To: Design
Subject: Workpiece pallet, 320 mm size

Customers who assemble small motors and control units on our twin-belt transfer system need a pallet to carry their fixtures from station to station. We plan 4,000 a year, at a factory cost of about 60 euros.

**For the user**
- At least 280 mm square of flat top. Users tap their own M6 holes in it.
- The track carries 32 kg in all; the pallet may take 5 kg of that.
- With the rest of the load at its centre, the top sags no more than 0.2 mm.
- Under 1 megohm from top to belt.
- Indoors, dry, 15 to 35 °C, 30 to 70 % humidity.

**Fixed by the track** (left and right as seen in the direction of travel)
- 320 mm over the guide faces, which are 10 mm high. Belts run under the outer 36 mm. Queue pitch 330 ±1 mm.
- Pallets change direction at crossings, so all four sides must work alike.
- Stop gate: the pawl stands 57.5 mm in from the right guide face. It passes through the leading side, needing 25 mm width and 9.5 mm height, and catches the trailing side's inner face. Speed 12 m/min, no damping, 2 million stops.
- Curves: blades 2 mm thick and 5 mm high run 37.5 mm inside the guide faces.
- Lift unit: 245 mm square clear beneath, up to 18 mm above the belt. Its round and diamond pins need 12 H7 holes, 18 and 57.5 mm from adjoining guide faces, with opposite holes 284 by 205 mm apart within 0.05 mm. The pallet rests on it at the hole mouths, 10 mm above the belt.
- Sensors to IEC 60947-5-2: M8 at the right, 21 mm behind the leading guide face and 12.5 mm up; M12 below, 57.5 mm from the left and 18 mm from the leading face.

We have our own machining, grinding, sheet metal, welding and paint shops. Regular suppliers cast, forge, extrude, mould, stamp, plate and heat-treat for us.

**Design reasoning**

**What the track does to the pallet**

The worst event is a stop. At 12 m/min, or 0.2 m/s, a full pallet brings ½ × 32 × 0.2² = 0.64 J to the pawl. If gate and pallet together give way by about 1.6 mm, the peak is 2 × 0.64 / 1.6 = 800 N. I design for 820 N, an estimate still to be tested. The pawl catches the trailing side from within and pushes it outward, away from the rest of the pallet, so whatever makes up the sides has to hold together at the corners.

The other demands pull apart. The top must be stiff and take threads. The underside must slide on belts and have passages, grooves and sensor targets on all four sides. The locating holes need hard, accurate metal. One material will not do all this cheaply.

**The top**

I take a flat plate whose edges lie over the sides. A plate set between the 36 mm runners would be only 248 mm square, and the user wants 280. The lift unit needs its space up to 18 mm, so stiffening ribs underneath are out. The underside goes at 20 mm.

Only two opposite sides lie on belts, so the plate bridges 248 mm like a beam 315 mm wide, and sag is about F L³/(48 E I). With 270 N of payload, 5 mm steel sags 0.13 mm and 4 mm steel 0.24 mm, which is too much. Sheet of 5 mm also gives an M6 thread five turns instead of four. At 6 mm the plate alone weighs 4.7 kg, and with about 0.5 kg for everything else the pallet passes 5 kg.

Aluminium would need 7 mm for this sag limit and weigh 1.9 kg instead of 3.9. At roughly three times the price per kilogram it saves no money, and it holds threads less well. Within a 5 kg allowance the lighter plate earns nothing, so the cost aim settles it: mild steel S235, 315 mm square, laser cut from levelled sheet. The four holes that set the pallet's accuracy are then bored in one set-up. The plate is zinc-plated with those holes masked, since paint would insulate the top.

**Sides that swell round a plate that doesn't**

Milled metal sides would need all the grooves and recesses cut in 16,000 pieces a year. Moulding gives them in one shot. I choose PA6 filled with carbon black, which slides on the belts and lets charge through. Its drawback is moisture: I reckon with 0.6 % growth.

A one-piece frame would grow 0.006 × 315 = 1.9 mm against the steel, and a groove closed on four sides could not receive the plate. So I divide the frame into four identical modules, each one side and one corner, following each other round like a pinwheel. One mould makes them all, and every side gets the same features.

Each module is fixed to the plate at one point only, by the locating bushing, and slides elsewhere. Neighbouring bushings leave 221.5 + 19.5 = 241 mm of plastic to grow towards each seam. I mould the seam 3.5 mm wide, and conditioning takes 0.006 × 241 = 1.45 mm, leaving about 2 mm. In lasting damp PA6 may grow about 1 %, and 20 K of warmth adds 0.35 mm. Together that is 0.01 × 241 + 0.35 = 2.8 mm, which would close a 2.5 mm seam but leaves 0.7 mm of this one.

The plate's edge lies in a groove 5.3 mm high, between a 2.5 mm shelf and a lip that covers 2.5 mm of the plate. The lip ends 28 mm above the belt and leaves 310 mm square free.

**The corner that takes the blow**

A second fixing to the plate at each module's far end would need a slotted hole for the swelling, and another screw or bushing. Instead, each module ends in a tongue, 33 mm long and nominally 28 mm wide, which plugs into the next module's corner. It can slide lengthwise but cannot swing outward.

The pawl hits 205 mm from the module's bushing. Even if the tongue bore right at its root, 221.5 mm from the bushing, it would carry no more than 820 × 205 / 221.5 = 759 N. It bears on the upper 3 mm or so of the socket's outer wall, close under the shelf, and four ribs back that wall. Three crush ribs on the other faces take up the 0.2 mm of play. The next module's bushing passes the force to the plate. The blow also pries at the bushings, by an estimated 620 N; at the loosest fit their necks hold about 1,250 N.

The wall that meets the pawl is 4 mm thick, and the two pockets above it have raised floors, so the face is closed up to 9 mm. Elsewhere the side is hollow, with 3 mm walls and thin ribs.

The mould parts under the bumper, 10 mm above the belt. One long slide forms pockets, socket and plate groove from the pallet's inside, and a small one forms the side target's recess. Most walls have 0.6° of draft. The shelf stays flat for the plate, and the bushing's seat stays straight so that it grips.

**Holes at the right height**

The lift unit wants the hole mouths at 10 mm and the plate lies at 20 mm, so a hole in the plate alone is no use. A bushing bridges the gap: a 20 mm body, 10 mm long, with its shoulder against the plate and a 16 mm neck pressed in with 0.024 to 0.052 mm of interference. Station forces then go through steel, as long as the plastic round the body stays clear. Also 10 mm high, it swells 0.06 mm past the mouth, so it must be moulded shorter.

Pins enter at every station, so the bushing is bearing steel 100Cr6, turned, hardened and ground. The bore is 12.01 mm over its lower 7.5 mm and 12.2 mm above, where the press fit squeezes it. Two ridges grip the module, with a bead in the seat caught between them.

**Sensor targets**

PA6 is invisible to an inductive sensor, so each module carries two stamped and zinc-plated DC01 targets, 1 mm thick: a strip in the bumper and a disc in the sole. Moulded studs are heat-staked into their countersinks, which saves 12 screws or rivets per pallet, or 48,000 a year. The strip lies 0.5 mm behind the bumper face and the disc 1.5 mm above the belt, so neither rubs.

**Putting it together**

Modules are conditioned first, then get their targets. Two are pressed together into a half frame, and the plate slides into its grooves. The second half follows, both remaining tongues entering together. With the pallet upside down and the plate supported, the four bushings are pressed through the frame into the plate, each behind a centring sleeve. To replace a module, the bushings must be pressed out again; I accept that for a frame without screws.

**Check against the brief**

Some changes stay open: the model below doesn't have the shorter plastic round the bushings, the set-back bumpers, or anything that tests and further sums may yet call for, such as a thicker socket wall or an 8 mm aluminium plate.

- Free top: missed at four spots. It is 310 mm square and flat, but the four 16 mm bushing holes reach about 6 mm into the middle 280 mm, and no thread can go there. The track fixes their places, so I ask the buyer: can fixtures spare them? Threads in the outer 16 mm of that square would also cut into the shelf beneath; can they keep to the inner 248 mm?
- Mass: met, 4.4 kg of 5 kg.
- Sag: met on the belts, about 0.13 mm of the 0.2 mm allowed, by the beam formula. To be tested on the lift unit, where the plate stands on four bushings and sags more, perhaps past the limit. If so, it must be 8 mm aluminium, which sags about a quarter less but costs more and needs the lip 3 mm higher and longer necks on the bushings.
- Resistance: to be tested. Under paint, charge could enter the plate only through the user's tapped holes; the zinc-plated top takes it anywhere. It leaves by the bare bushing holes, the bushings and the frame. Above 1 megohm, the frame needs a more conductive grade.
- Climate: seam width met up to 1 % growth by the working above; to be tested at a lasting 70 % humidity, where PA6 may grow about that much.
- Guide width: to be tested on the track. Conditioning adds 0.006 × (57.5 + 18) = 0.45 mm, so the faces are moulded back by 0.35 mm at each module's corner end and 0.1 mm along its side. That brings them to 320 mm once conditioned; at 1 % growth they stand 0.3 mm wider.
- Queue pitch: met as drawn, 330 mm dry and about 330.5 mm conditioned, which leaves the moulding half a millimetre of error. To be tested in lasting damp: at 1 % growth the bumpers add 0.01 × (62.5 + 23) = 0.85 mm, and 20 K of warmth another 0.12 mm, which leaves moulding error almost nothing of the 1 mm allowed. So bumpers and strips must be set back by what conditioning adds, as the guide faces are.
- Four sides alike: met, by four identical modules.
- Pawl passage: met when new; to be tested for sole wear, which uses up height. It is 26.5 mm wide and 10 mm high. At 26 mm, its R2 roof corner would reach 0.2 mm into the space of a centred, sharp-edged pawl at 9.5 mm height. I keep the round, because this corner carries the blow. Instead the passage wall at this corner stands 0.5 mm further out, and the pocket wall behind it as far, which thins the fin but not the corner. The round then clears the pawl up to 8 + √(2² − 1²) = 9.7 mm, which allows 0.2 mm of sole wear. Whether the sole keeps within that is to be tested. If not, the wall must move out further.
- Blades: met up to 1 % growth, with throats 3 mm wide and 6.5 mm deep. More growth than 0.6 % narrows the throats at the seams, so these are 4 mm wide once conditioned. At 1 % growth and warm, 4 − 0.004 × 241 − 0.35 = 2.7 mm is left for the 2 mm blades, where 3 mm throats would leave only 1.7 mm.
- Space for the lift unit: met, 248 mm square up to 20 mm, against 245 and 18 mm.
- Locating holes: met by the drawing limits. The bore stays within 12.000 to 12.016 mm after pressing. Position zones of 0.04 mm for the plate's hole and 0.01 mm for the neck allow each bore 0.025 mm off its place, so a pair stays within 0.05 mm. The mouths lie 10 mm above the belt.
- Sensors: positions met within 0.3 mm once conditioned, range to be tested. The bumper's flat band leaves the strip only 5.4 mm high, less than the 8 mm square on which an M8 sensor is rated. If the range falls short, band and strip must be higher.
- Two million undamped stops: to be tested. I estimate a tension of up to 27 MPa, averaged over half a millimetre round the inside corners of the joint, against a fatigue strength near 30 MPa for conditioned PA6. This is the design's thinnest margin of strength, and the estimate leaves out two weakenings: the last 1 mm of seam width, which lengthens the tongue's lever, and the 0.35 mm that the guide face takes from the lower part of the socket's wall. Going from 4 to 3.65 mm can raise the bending stress there by (4 / 3.65)² − 1 = 20 %, and 30 / 27 leaves only 11 %, so the margin may be used up. Before release both must be worked out, with the carbon-black grade's own fatigue strength; if the stress exceeds it, the socket's wall must grow thicker inward.
- Cost: not costed; the 60 euros must be checked against suppliers' prices before release. Steel sheet, one mould for all four sides and a frame without screws serve it.

design.py (build123d, millimetres) builds the pieces and their assembly, and ends with product, the parts list, where each made piece names the folder of its shop programs. Its other words: bodies: what moves as one, the first standing still; joins: how the copies of a body hold; joints: a tree, each at 0 in the pose drawn; order: each copy with the way it comes from, and how far; set: formed after fitting; part_of: the larger machine; carries: the load of its use; yearly: how many are made in a year; spec: the ratings, loads, sizes and flows of such a product; tolerances: datums, sizes and fits that matter, by piece.

FILE: design.py
"""Workpiece pallet for a twin-track transfer system: a steel plate in four plug-together frame modules."""
from math import pi, radians, tan

from build123d import *


# The transfer system's sizes. Places count from the guide faces, heights from the belt.
SIZE = 320  # workpiece carrier 320, over the guide faces
HALF = SIZE / 2
HEIGHT = 28
RUNNER_H = 10
RUNNER_W = 36
BUSH_X, BUSH_Y = 57.5, 18
PASSAGE_W, PASSAGE_LEAD = 26, 2  # lets the stop gate's pawl through
PASSAGE_EASE = 0.5  # keeps the roof's round corner out of the pawl's space
PASSAGE_NEAR, PASSAGE_FAR = BUSH_X - PASSAGE_W / 2 - PASSAGE_EASE, BUSH_X + PASSAGE_W / 2
SEAM = 37.5  # seams and guide grooves lie on these lines
GUIDE_MOUTH, GUIDE_L = 10, RUNNER_W + 0.4
GUIDE_THROAT, GUIDE_THROAT_L, GUIDE_DEPTH = 3, 10, 6.5  # both flanks flare from the throat to the mouths

# Carrying plate
PLATE, PLATE_Z = 315, 20
PLATE_T = 5
PLATE_R, PLATE_EDGE = 2, 0.4  # corners and edges that spare the groove
PLATE_HOLE = 15.99  # ISO 286 16 M7: the neck is 0.024 to 0.052 tight
BREAK = 0.3  # broken edges

# Positioning bushing
BORE = 12.01  # the middle of ISO 286 12 H7, for the lift unit's round and diamond pins
BORE_L, BORE_LEAD, BORE_FREE = 7.5, 1, 12.2  # wider toward the neck, where the press fit closes it
NECK_D = 16.03  # 16 +0.024/+0.034, pressed in degreased
NECK_L = PLATE_T - 0.2  # flush in the thinnest sheet
NECK_LEAD, NECK_BREAK = 0.4, 0.15  # the cone that starts the neck in the plate
PRESS_LEAD = 0.8  # length of the cones that start the ridges in their seat
BODY_D, BODY_L = 20, PLATE_Z - RUNNER_H
SEAT_D = BODY_D - 0.2  # 0.08 tight once the module is conditioned
BEAD_H, BEAD_RAMP = 0.2, 0.4  # in the seat, caught between the ridges
BUSH_L = BODY_L + NECK_L
WAIST_D, WAIST_W, RIDGE_W = 17, 2, 3
RELIEF_D, RELIEF_W = 15.6, 0.6  # run-out for the grinding wheel
BORE_BAND, NECK_BAND = [-0.004, 0.006], [-0.006, 0.004]  # limits under and over the sizes as drawn
HOLE_BAND, SEAT_BAND = [-0.008, 0.01], [-0.1, 0.05]  # the same for the plate's hole and the module's seat
NECK_ZONE, HOLE_ZONE = 0.01, 0.04  # true position: together within 0.05 on the lift unit

# Sensor targets
STRIP_L, STRIP_H = 18, 5.4
STRIP_R = 0.5  # a punch needs round corners
STRIP_Y, STUD_PITCH = 21, 12
DISC_D = 20
TARGET_T, TARGET_PLAY = 1, 0.2  # mild steel, 1 thick as in IEC 60947-5-2
STRIP_RECESS, DISC_RECESS = 1.5, 2.5  # clear of the next pallet, and of the belt when the sole is worn
STUD_D, STUD_HOLE, STUD_BOSS_D = 1.9, 2.2, 4.5
HEAD_D, HEAD_DOME = 3.2, 0.15

# Frame module, dry as moulded. It is conditioned before assembly, and grows by 0.6%.
BUMPER, BAND_TOP, SLOPE = 5, 16.5, 23
BUMPER_R, RUNNER_R = 8, 10  # at the pallet's corners
FACE_X, FACE_Y = 0.35, 0.1  # the guide faces are moulded back by what conditioning adds from the bushing
RIM_R, BAND_R, EDGE_R = 1.5, 4, 0.5
LIP = 5
SEAM_GAP = 1  # at 1% growth; room to grow further with warmth
SWELL = 2.5  # the straight end is moulded short by what lasting damp, at 1%, adds between two bushings
DISC_SWELL = 1.5  # the bottom target sits short by about what conditioning adds
SOLE_EDGE = 1.2
FIN_LIFT = 0.6  # the fin beside the passage is too thin to run on the belt
DRAFT = 0.6
WALL, SHELF, RIB, CORE_R = 3, 2.5, 2, 0.8
GROOVE_PLAY, EDGE_PLAY = 0.3, 0.3  # over the plate's rolled face and beyond its cut edge
GROOVE_BACK = HALF - PLATE / 2 - EDGE_PLAY
POCKETS, POCKET_RIB = 11, 1  # draft brings these ribs to 0.6 of the outer wall
STOP_X, STOP_POCKETS, STOP_WALL = 249, 2, 4  # these have raised floors, over the wall that the stop gate meets
TONGUE_L, TONGUE_W, TONGUE_Y, TONGUE_R, TONGUE_PLAY = 33, 28, 18.5, 2, 0.2
SHOULDER_R, FLARE_W, FLARE_L = 3.5, 2.5, 4  # the round at its outer root, and the socket's mouth that clears it
NOTCH_R, BRACE_PITCH = 2, 4.5  # inside corners beside the bushing, and the ribs behind the socket: they carry the stop gate's blow
CRUSH_H, CRUSH_R = 0.35, 0.8  # ribs that take up its play and make it a press fit
EYE_D, EYE_WALL, PIN_D, PIN_PITCH = 20, 2.5, 3, 19  # the tongue's eye and the core pins round it
BEARING_Z, BEARING_STEP = 14.5, 0.5  # the tongue bears on the socket's outer wall close under the shelf
FLOOR_R, ROOT_R, RAIL_W = 2.5, 1.5, 1.5  # rounds inside and outside that wall's foot; the ledge under the tongue
BOSS_D, DISC_LEDGE, FIN_SLOT_L, FIN_SLOT_W = 24.4, 1, 16, 1.5
TONGUE_OUT, TONGUE_IN = TONGUE_Y - TONGUE_W / 2, TONGUE_Y + TONGUE_W / 2
END_X = SIZE - SEAM - SEAM_GAP - SWELL
DISC_X = SIZE - BUSH_X - DISC_SWELL
TIP_X = END_X + TONGUE_L
EYE_X = TIP_X - EYE_WALL - EYE_D / 2
CORE_TOP, BUMPER_FLOOR = PLATE_Z - SHELF, RUNNER_H + SHELF

# The modules' places in the pinwheel, and the places on one module
SIDES = [Rot(Z=angle) * Pos(-HALF, -HALF) for angle in (0, 90, 180, 270)]
BUSH_AT = Pos(BUSH_X, BUSH_Y, RUNNER_H)
STRIP_AT = Plane((STRIP_RECESS - BUMPER, STRIP_Y, RUNNER_H + STRIP_H / 2), x_dir=(0, -1, 0), z_dir=(-1, 0, 0)).location
DISC_AT = Pos(DISC_X, BUSH_Y, DISC_RECESS) * Rot(X=180)
STUDS = [STRIP_AT * Pos(X=-STUD_PITCH / 2), STRIP_AT * Pos(X=STUD_PITCH / 2), DISC_AT]
PLATE_HOLES = [tuple((side * BUSH_AT).position)[:2] for side in SIDES]

# The mould's planes and ways
PARTING = Plane.XY.offset(RUNNER_H)
INSIDE = Plane.XZ.offset(-SEAM)
UP, DOWN, OUTWARD = (0, 0, 1), (0, 0, -1), (0, -1, 0)


def span(u0, u1, v0, v1):
    """The corners of a rectangle between two pairs of limits."""
    return [(u0, v0), (u1, v0), (u1, v1), (u0, v1)]


def row(start, end, count, rib=RIB):
    """The limits of equal pockets from start to end, with ribs between them."""
    pitch = (end - start + rib) / count
    return [(start + i * pitch, start + (i + 1) * pitch - rib) for i in range(count)]


def make_carrying_plate():
    with BuildPart() as plate:
        with BuildSketch():
            RectangleRounded(PLATE, PLATE, PLATE_R)
        extrude(amount=PLATE_T)
        chamfer(faces().filter_by(Axis.Z).edges(), PLATE_EDGE)
        with Locations(*PLATE_HOLES):
            Hole(PLATE_HOLE / 2)
        chamfer(edges(Select.LAST).filter_by(GeomType.CIRCLE), BREAK)
    return plate.part


def make_bushing():
    bore, free, neck, body, waist, relief = BORE / 2, BORE_FREE / 2, NECK_D / 2, BODY_D / 2, WAIST_D / 2, RELIEF_D / 2
    with BuildPart() as bushing:
        with BuildSketch(Plane.XZ):
            Polygon((bore + BORE_LEAD, 0), (body - BREAK, 0), (body, BREAK), (body, BODY_L - PRESS_LEAD), (body - BREAK, BODY_L),
                    (neck, BODY_L), (neck, BUSH_L - NECK_LEAD), (neck - NECK_BREAK, BUSH_L),
                    (free + NECK_BREAK, BUSH_L), (free, BUSH_L - NECK_BREAK), (free, BORE_L + BREAK),
                    (bore, BORE_L), (bore, BORE_LEAD), align=None)
        revolve(axis=Axis.Z)
        with BuildSketch(Plane.XZ):  # the waist between the ridges, and the neck's relief
            Polygon((body, RIDGE_W), (body, BODY_L - RIDGE_W), (waist, (BODY_L + WAIST_W) / 2), (waist, (BODY_L - WAIST_W) / 2), align=None)
            Polygon(*span(relief, neck, BODY_L, BODY_L + RELIEF_W), align=None)
        revolve(axis=Axis.Z, mode=Mode.SUBTRACT)
    return bushing.part


def make_side_target():
    with BuildPart() as target:
        with BuildSketch():
            RectangleRounded(STRIP_L, STRIP_H, STRIP_R)
        extrude(amount=TARGET_T)
        with Locations((0, 0, TARGET_T)), GridLocations(STUD_PITCH, 0, 2, 1):
            CounterSinkHole(STUD_HOLE / 2, HEAD_D / 2, counter_sink_angle=90)
    return target.part


def make_bottom_target():
    with BuildPart() as target:
        with BuildSketch():
            Circle(DISC_D / 2)
        extrude(amount=TARGET_T)
        with Locations((0, 0, TARGET_T)):
            CounterSinkHole(STUD_HOLE / 2, HEAD_D / 2, counter_sink_angle=90)
    return target.part


def stud(staked):
    """A target's stud: straight as moulded, or heat-staked so that it fills the countersink."""
    hole, head = STUD_HOLE / 2, HEAD_D / 2
    with BuildPart() as rivet:
        with BuildSketch(Plane.XZ):
            with BuildLine():
                side = Polyline((0, TARGET_T + HEAD_DOME), (0, 0), (hole, 0), (hole, TARGET_T - head + hole), (head, TARGET_T))
                TangentArc(side @ 0, side @ 1, tangent=(1, 0))
            make_face()
        revolve(axis=Axis.Z)
    with BuildPart() as pin:
        with BuildSketch():
            Circle(STUD_D / 2)
        extrude(amount=rivet.part.volume / (pi * STUD_D**2 / 4))
    return rivet.part if staked else pin.part


def drafted(sketch, way, depth):
    """Each face of a sketch, extruded with the mould's draft on all its sides."""
    prisms = []
    for face in sketch.sketch.faces():
        with BuildPart() as prism:
            extrude(face, depth, dir=way)
            neutral = Plane(face.center(), z_dir=way)
            draft(faces().filter_by(neutral, reverse=True), neutral, DRAFT)
        prisms.append(prism.part)
    return prisms


def tongue():
    """Plugs into the next module's corner, and narrows as the socket does."""
    root, low, high, slope = END_X - CORE_R, GUIDE_DEPTH, CORE_TOP - TONGUE_PLAY, tan(radians(DRAFT))
    narrowing = (TIP_X - root) * slope

    def wedge(v0, v1):
        return [(root, v0), (TIP_X, v0 + narrowing), (TIP_X, v1 - narrowing), (root, v1)]

    with BuildPart() as plug:
        with BuildSketch(PARTING, mode=Mode.PRIVATE) as plan:
            Polygon(*wedge(TONGUE_OUT, TONGUE_IN), align=None)
            Polygon(*span(root, END_X, EDGE_R, TONGUE_IN + RIB), align=None)
            for flank, radius in ((TONGUE_OUT, SHOULDER_R), (TONGUE_IN, CORE_R)):
                fillet(vertices().sort_by_distance((END_X, flank))[0], radius)
            fillet(vertices().group_by(Axis.X)[-1], TONGUE_R)
        add(drafted(plan, UP, RUNNER_H) + drafted(plan, DOWN, RUNNER_H))
        with BuildSketch(INSIDE):
            Polygon(*wedge(low, high), align=None)
        extrude(amount=SEAM, mode=Mode.INTERSECT)
        top = faces().sort_by(Axis.Z)[-1]
        chamfer(top.edges().filter_by_position(Axis.X, END_X - CORE_R / 4, TIP_X), EDGE_R)

        # Crush ribs beside the eye. The outer flank has none: it lies on the socket's wall and carries the stop gate's blow.
        start = EYE_X - EYE_D / 2
        sunk = (start - root) * slope + CRUSH_R - CRUSH_H
        with Locations(Plane.YZ.offset(start)):
            with Locations((TONGUE_IN - sunk, RUNNER_H), (TONGUE_IN - RIB, high - sunk), (TONGUE_IN - RIB / 2, low + sunk)):
                Cone(CRUSH_R, CRUSH_R - EYE_D * slope, EYE_D, align=(Align.CENTER, Align.CENTER, Align.MIN))
    return plug.part


def side_cores():
    """The hollows that open toward the pallet's middle: plate groove, socket, the tongue's root and the row of pockets."""
    with BuildPart() as groove:  # the shelf stays flat, to bear the plate
        with BuildSketch(Plane.XZ.offset(-GROOVE_BACK)):
            Polygon(*span(GROOVE_BACK, END_X + WALL, PLATE_Z, PLATE_Z + PLATE_T + GROOVE_PLAY), align=None)
        extrude(amount=GROOVE_BACK - SEAM)
        draft([faces().sort_by(Axis.X)[0], faces().sort_by(Axis.Z)[-1]], Plane.XZ.offset(-GROOVE_BACK), DRAFT)
    with BuildPart() as socket:  # its far end follows the corner's round
        with BuildSketch(INSIDE, mode=Mode.PRIVATE) as mouth:
            back, inner, rail = TONGUE_OUT - BEARING_STEP, TONGUE_IN + TONGUE_PLAY, GUIDE_DEPTH - TONGUE_PLAY
            Polygon((back, WALL), (inner - RAIL_W, WALL), (inner - RAIL_W, rail), (inner, rail), (inner, CORE_TOP),
                    (TONGUE_OUT, CORE_TOP), (TONGUE_OUT, BEARING_Z), (back, BUMPER_FLOOR), align=None)
            wall_foot, rail_foot = vertices().group_by(Axis.Y)[0].sort_by(Axis.X)
            fillet([rail_foot, *vertices().group_by(Axis.Y)[-1]], CORE_R)
            fillet(vertices().sort_by_distance(wall_foot)[0], FLOOR_R)
        add(drafted(mouth, OUTWARD, SEAM - WALL))
        with BuildSketch(), Locations((HALF, HALF)):
            RectangleRounded(SIZE - 2 * SHELF, SIZE - 2 * SHELF, RUNNER_R - RIB)
        extrude(amount=PLATE_Z, mode=Mode.INTERSECT)
        with BuildPart():  # the mouth flares round the tongue's shoulder
            with BuildSketch(INSIDE, mode=Mode.PRIVATE) as flare:
                Polygon(*span(TONGUE_OUT - FLARE_W, TONGUE_Y, GUIDE_DEPTH - ROOT_R, CORE_TOP), align=None)
            add(drafted(flare, OUTWARD, 2 * FLARE_L))
            split(bisect_by=Plane((TONGUE_OUT - FLARE_W, SEAM, 0), z_dir=(FLARE_L, FLARE_W, 0)))
    with BuildSketch(INSIDE) as in_tongue:  # leaves the tongue's root a closed box
        Polygon(*span(END_X + RIB / 2, EYE_X - EYE_D / 2 - EYE_WALL, GUIDE_DEPTH + WALL, CORE_TOP - WALL), align=None)
        fillet(vertices(), TONGUE_R)

    with BuildPart() as pockets:
        with BuildSketch(INSIDE, mode=Mode.PRIVATE) as mouths:
            for x0, x1 in row(PASSAGE_FAR + WALL, STOP_X, POCKETS, POCKET_RIB):
                Polygon(*span(x0, x1, WALL, CORE_TOP), align=None)
            for x0, x1 in row(STOP_X + RIB, END_X - WALL, STOP_POCKETS) + [(TONGUE_IN + RIB, PASSAGE_NEAR - RIB)]:
                Polygon(*span(x0, x1, GUIDE_DEPTH + SHELF, CORE_TOP), align=None)
            for x0, x1 in ((PASSAGE_NEAR - RIB, PASSAGE_NEAR), (PASSAGE_FAR, PASSAGE_FAR + WALL)):
                Polygon(*span(x0, x1, RUNNER_H + WALL, CORE_TOP), align=None)
            knee = (PASSAGE_NEAR - RIB, GUIDE_DEPTH + SHELF)  # where the floor steps up over the passage
            fillet(vertices().sort_by_distance(knee)[1:], CORE_R)
            fillet(vertices().sort_by_distance(knee)[0], FLOOR_R)
        add(drafted(mouths, OUTWARD, SEAM + BUMPER - WALL))
        with BuildSketch(Plane.YZ):  # only their upper part reaches on into the bumper
            rise = (WALL + BUMPER) * tan(radians(DRAFT))
            Polygon((-BUMPER, 0), (WALL, 0), (WALL, BUMPER_FLOOR), (-BUMPER, BUMPER_FLOOR + rise), align=None)
        extrude(amount=END_X, mode=Mode.SUBTRACT)
    return [groove.part, socket.part, *drafted(in_tongue, OUTWARD, SEAM - TONGUE_OUT - WALL), pockets.part]


def bottom_cores():
    """The hollows that open downward: in and round the bosses of bushing and bottom target, and in bumper, fin and tongue."""
    mouth, throat = (SIZE - SEAM - SWELL - width / 2 - WALL for width in (GUIDE_MOUTH, GUIDE_THROAT))
    cores = []
    for x, z, top, outline in (
            (BUSH_X, RUNNER_H, CORE_TOP, span(PASSAGE_NEAR + RIB, PASSAGE_FAR - RIB, WALL - BUMPER, RUNNER_W - WALL)),
            (DISC_X, 0, GUIDE_DEPTH, [(STOP_X + RIB, WALL), (mouth, WALL), (throat, BUSH_Y),
                                      (mouth, RUNNER_W - STOP_WALL), (STOP_X + RIB, RUNNER_W - STOP_WALL)])):
        with BuildSketch(Plane.XY.offset(z)) as coring:
            Polygon(*outline, align=None)
            with Locations((x, BUSH_Y)):
                Circle(BOSS_D / 2, mode=Mode.SUBTRACT)
                Rectangle(RIB, 2 * RUNNER_W, mode=Mode.SUBTRACT)  # ribs tie the boss to the walls
            fillet(vertices().filter_by_position(Axis.X, PASSAGE_NEAR + WALL, END_X), CORE_R)
            if x == BUSH_X:
                fillet(vertices().group_by(Axis.X)[0], NOTCH_R)
        cores += drafted(coring, UP, top - z)
    with BuildSketch(PARTING) as in_bumper:  # round the corner, so that the socket's walls run from sole to shelf
        with Locations((HALF, HALF)):
            RectangleRounded(SIZE + 2 * (BUMPER - WALL), SIZE + 2 * (BUMPER - WALL), BUMPER_R - WALL)
            RectangleRounded(SIZE, SIZE, RUNNER_R, mode=Mode.SUBTRACT)
        Polygon(*span(-BUMPER, TONGUE_IN, -BUMPER, SEAM - RIB), align=None, mode=Mode.INTERSECT)
        with Locations((0, STRIP_Y)), GridLocations(0, STUD_PITCH, 1, 2):
            Rectangle(2 * BUMPER, RIB, mode=Mode.SUBTRACT)  # ribs back the studs and brace the socket's wall
        with Locations((0, STRIP_Y + STUD_PITCH / 2)), GridLocations(0, 2 * BRACE_PITCH, 1, 2):
            Rectangle(2 * BUMPER, RIB, mode=Mode.SUBTRACT)  # two more where the tongue bears
        fillet([corner for corner in vertices() if max(corner.X, corner.Y) > RUNNER_R + CORE_R], CORE_R)
    with BuildSketch() as in_fin, Locations(((SEAM + GUIDE_THROAT / 2 + PASSAGE_NEAR) / 2, BUSH_Y)):
        SlotOverall(FIN_SLOT_L, FIN_SLOT_W, rotation=90)
    with BuildSketch(Plane.XY.offset(GUIDE_DEPTH)) as pins, Locations((EYE_X, TONGUE_Y)), GridLocations(PIN_PITCH, PIN_PITCH, 2, 2):
        Circle(PIN_D / 2)
    with BuildSketch() as ring, Locations((DISC_X, BUSH_Y)):
        Circle(DISC_D / 2 - DISC_LEDGE)
        Circle(STUD_BOSS_D / 2, mode=Mode.SUBTRACT)
    with BuildSketch(Plane.XY.offset(GUIDE_DEPTH)) as eye, Locations((EYE_X, TONGUE_Y)):
        Circle(EYE_D / 2)
    with BuildPart() as seat:  # grips the bushing, and so has no draft; the bead strips off its core
        with BuildSketch(Plane.XZ):
            wall, low, high = SEAT_D / 2, RIDGE_W, BODY_L - RIDGE_W
            Polygon((0, 0), (wall + PRESS_LEAD, 0), (wall, PRESS_LEAD), (wall, low), (wall - BEAD_H, low + BEAD_RAMP),
                    (wall - BEAD_H, high - BEAD_RAMP), (wall, high), (wall, BODY_L), (0, BODY_L), align=None)
        revolve(axis=Axis.Z)
    return [*cores, *drafted(in_bumper, UP, CORE_TOP - RUNNER_H), *drafted(in_fin, UP, GUIDE_DEPTH), *drafted(ring, UP, GUIDE_DEPTH),
            *drafted(pins, UP, CORE_TOP - WALL - GUIDE_DEPTH), *drafted(eye, UP, CORE_TOP - GUIDE_DEPTH), BUSH_AT * seat.part]


def solid_module(staked):
    """The frame module before it is cored."""
    step = [(RUNNER_W, RUNNER_W), (RUNNER_W, SEAM)]
    with BuildPart() as module:
        # Bumper band and sloping rim: a quarter of the ring, from seam to seam
        with BuildSketch(PARTING), Locations((HALF, HALF)):
            RectangleRounded(SIZE + 2 * BUMPER, SIZE + 2 * BUMPER, BUMPER_R)
        extrude(amount=BAND_TOP - RUNNER_H, taper=DRAFT)
        extrude(faces().sort_by(Axis.Z)[-1], amount=HEIGHT - BAND_TOP, taper=SLOPE)
        fillet(edges().group_by(Axis.Z)[2], BAND_R)
        fillet(edges().group_by(Axis.Z)[-1], RIM_R)
        with BuildSketch(PARTING, mode=Mode.PRIVATE) as quarter:
            Polygon((-SEAM, -SEAM), (END_X, -SEAM), (END_X, RUNNER_W), *step, (-SEAM, SEAM), align=None)
        add(drafted(quarter, UP, HEIGHT), mode=Mode.INTERSECT)
        seams = faces().sort_by(Axis.X)[-1].edges() + faces().sort_by(Axis.Y)[-1].edges()
        fillet([edge for edge in seams if min(edge.center().X, edge.center().Y) < LIP or edge.center().Z > PLATE_Z], EDGE_R)

        # Lip over the plate's edge
        with BuildSketch(Plane.XY.offset(HEIGHT), mode=Mode.PRIVATE) as opening, Locations((HALF, HALF)):
            Rectangle(SIZE - 2 * LIP, SIZE - 2 * LIP)
        add(drafted(opening, DOWN, HEIGHT - PLATE_Z), mode=Mode.SUBTRACT)
        fillet(edges().group_by(Axis.Z)[-1].filter_by(lambda edge: min(edge.center().X, edge.center().Y) > LIP - EDGE_R), EDGE_R)

        # Runner, parted by the stop gate's passage
        with BuildSketch(PARTING, mode=Mode.PRIVATE) as runner:
            Polygon((FACE_X, FACE_Y), (PASSAGE_NEAR, FACE_Y), (PASSAGE_NEAR, RUNNER_W), *step, (FACE_X, SEAM), align=None)
            Polygon(*span(PASSAGE_FAR, END_X, FACE_Y, RUNNER_W), align=None)
            fillet(vertices().sort_by_distance((0, 0))[0], RUNNER_R)
            chamfer(vertices().filter_by_position(Axis.X, PASSAGE_FAR, PASSAGE_FAR), PASSAGE_LEAD)
        add(drafted(runner, DOWN, RUNNER_H))
        fillet(edges().sort_by_distance((PASSAGE_NEAR, BUSH_Y, RUNNER_H))[0], NOTCH_R)

        # Waisted guide grooves: one beside the passage, and half of one at each seam
        with BuildSketch(mode=Mode.PRIVATE) as grooves:
            with Locations((SEAM, BUSH_Y), (SIZE - SEAM - SWELL, BUSH_Y), Pos(BUSH_Y, SEAM) * Rot(Z=90)):
                flank = [(GUIDE_MOUTH / 2, -GUIDE_L / 2), (GUIDE_THROAT / 2, -GUIDE_THROAT_L / 2),
                         (GUIDE_THROAT / 2, GUIDE_THROAT_L / 2), (GUIDE_MOUTH / 2, GUIDE_L / 2)]
                Polygon(*flank, *[(-x, -y) for x, y in flank], align=None)
        under_socket, *others = ShapeList(drafted(grooves, UP, GUIDE_DEPTH)).sort_by(Axis.X)
        under_wall = under_socket.edges().sort_by_distance((TONGUE_OUT, SEAM - GUIDE_MOUTH / 2, GUIDE_DEPTH))[0]
        behind_rail = under_socket.edges().group_by(Axis.Z)[-1].filter_by(lambda edge: edge.center().Y < edge.center().X < SEAM - EDGE_R)
        add([under_socket.solid().fillet(ROOT_R, [under_wall, *behind_rail]), *others], mode=Mode.SUBTRACT)

        # Lead-ins on both soles and on the fin, to ride over the joints between belts
        with BuildSketch():
            Polygon(*span(SEAM, PASSAGE_NEAR, 0, RUNNER_W), align=None)
        extrude(amount=FIN_LIFT, mode=Mode.SUBTRACT)
        chamfer(faces().filter_by(Axis.Z).group_by(Axis.Z)[1].edges(), SOLE_EDGE - FIN_LIFT)
        chamfer(faces().group_by(Axis.Z)[0].edges(), SOLE_EDGE)
        add(tongue())

        # Seats and studs for the targets
        with BuildSketch(STRIP_AT):
            Rectangle(STRIP_L + 2 * TARGET_PLAY, STRIP_H + 2 * TARGET_PLAY)
        with BuildSketch(DISC_AT):
            Circle(DISC_D / 2 + TARGET_PLAY)
        extrude(amount=DISC_RECESS, mode=Mode.SUBTRACT)
        with Locations(*STUDS):
            add(stud(staked))
    return module.part


def make_frame_module(staked=True):
    """One side and one corner of the frame; the origin is where its two guide faces would meet once conditioned, on the belt."""
    with BuildPart() as module:
        add(solid_module(staked))
        for core in side_cores() + bottom_cores():
            add(core, mode=Mode.SUBTRACT)
    return module.part


if __name__ == "__main__":
    plate, module, bushing = make_carrying_plate(), make_frame_module(), make_bushing()
    side_target, bottom_target = make_side_target(), make_bottom_target()
    assembly = Compound(children=[
        Location((0, 0, PLATE_Z)) * plate,  # Carrying plate-1
        *[side * module for side in SIDES],  # Frame module
        *[side * BUSH_AT * bushing for side in SIDES],  # Bushing
        *[side * STRIP_AT * side_target for side in SIDES],  # Side target
        *[side * DISC_AT * bottom_target for side in SIDES],  # Bottom target
    ])

FOUR = (1, 2, 3, 4)
CORNER_END = {1: [-1, 0, 0], 2: [0, -1, 0], 3: [1, 0, 0], 4: [0, 1, 0]}


def with_targets(n):
    return {"group": f"module {n}", "steps": [
        {"put": [f"Frame module-{n}"]},
        {"put": [f"Side target-{n}"], "from": CORNER_END[n], "travel": 10},
        {"put": [f"Bottom target-{n}"], "from": [0, 0, -1], "travel": 10}]}


def frame_half(name, first, second):
    return {"group": name, "steps": [
        with_targets(second), {"put": [f"@module {second}"]},
        with_targets(first), {"put": [f"@module {first}"], "from": CORNER_END[first], "travel": 50}]}


product = {
    "name": "Workpiece pallet 320 x 320",
    "yearly": 4000,
    "part_of": "twin-track transfer system",
    "pieces": {
        "Carrying plate": {"folder": "carrying_plate", "material": "mild steel S235", "finish": "zinc steel"},
        "Frame module": {"folder": "frame_module", "material": "PA6", "finish": "#404040 plastic", "set": True,
                         "grade": "conductive PA6 (ESD), carbon-black filled, 1e3 to 1e5 ohm cm"},
        "Bushing": {"folder": "bushing", "material": "bearing steel 100Cr6", "finish": "steel"},
        "Side target": {"folder": "side_target", "material": "steel DC01", "finish": "zinc steel"},
        "Bottom target": {"folder": "bottom_target", "material": "steel DC01", "finish": "zinc steel"},
    },
    "bodies": {"pallet": ["Carrying plate-1"]},
    "joins": [join for n in FOUR for join in (
        [f"Bushing-{n}", "Carrying plate-1", "press"],
        [f"Bushing-{n}", f"Frame module-{n}", "press"],
        [f"Frame module-{n}", f"Frame module-{n % 4 + 1}", "press"],
        [f"Frame module-{n}", f"Side target-{n}", "stake"],
        [f"Frame module-{n}", f"Bottom target-{n}", "stake"])],
    "joints": [],
    "order": [
        frame_half("front half", 1, 2), {"put": ["@front half"]},
        {"put": ["Carrying plate-1"], "from": [0, 1, 0], "travel": 340},
        frame_half("back half", 3, 4), {"put": ["@back half"], "from": [0, 1, 0], "travel": 340},
        {"put": [f"Bushing-{n}" for n in FOUR], "from": [0, 0, -1], "travel": 30},  # one by one behind a centring sleeve, the pallet upside down
    ],
    "carries": [{"on": ["Carrying plate-1"], "newtons": 270}],  # 32 kg with the pallet's own mass
    "tolerances": {
        "Bushing": {"features": [
            {"at": [0, 0, BORE_L / 2], "d": BORE, "size": BORE_BAND, "ra": 0.4},
            {"at": [NECK_D / 2, 0, BODY_L + NECK_L / 2], "size": NECK_BAND, "position": NECK_ZONE, "ra": 0.4}]},
        "Carrying plate": {"datums": [[0, 0, 0], *[[x, y, PLATE_T / 2] for x, y in PLATE_HOLES[::2]]], "features": [
            {"at": [x, y, PLATE_T / 2], "size": HOLE_BAND, "position": HOLE_ZONE, "ra": 0.8} for x, y in PLATE_HOLES]},
        "Frame module": {"features": [
            {"at": [BUSH_X + SEAT_D / 2, BUSH_Y, z], "size": SEAT_BAND} for z in (RUNNER_H + RIDGE_W / 2, PLATE_Z - RIDGE_W / 2)]},
    },
    "spec": {
        "size": [SIZE + 2 * BUMPER, SIZE + 2 * BUMPER, HEIGHT],
        "grams": 4400,
        # The carrier's 320 lies across two opposite modules
        "mates": [["Frame module-1", "workpiece carrier 320"], *[[f"Bushing-{n}", "locating bore 12 H7"] for n in FOUR]],
        "loads": [{"on": "Frame module-1", "newtons": 820, "way": [0, -1, 0],  # 32 kg at 12 m/min against an undamped stop gate
                   "at": [HALF - BUSH_X, RUNNER_W - HALF, RUNNER_H / 2]}],
    },
}
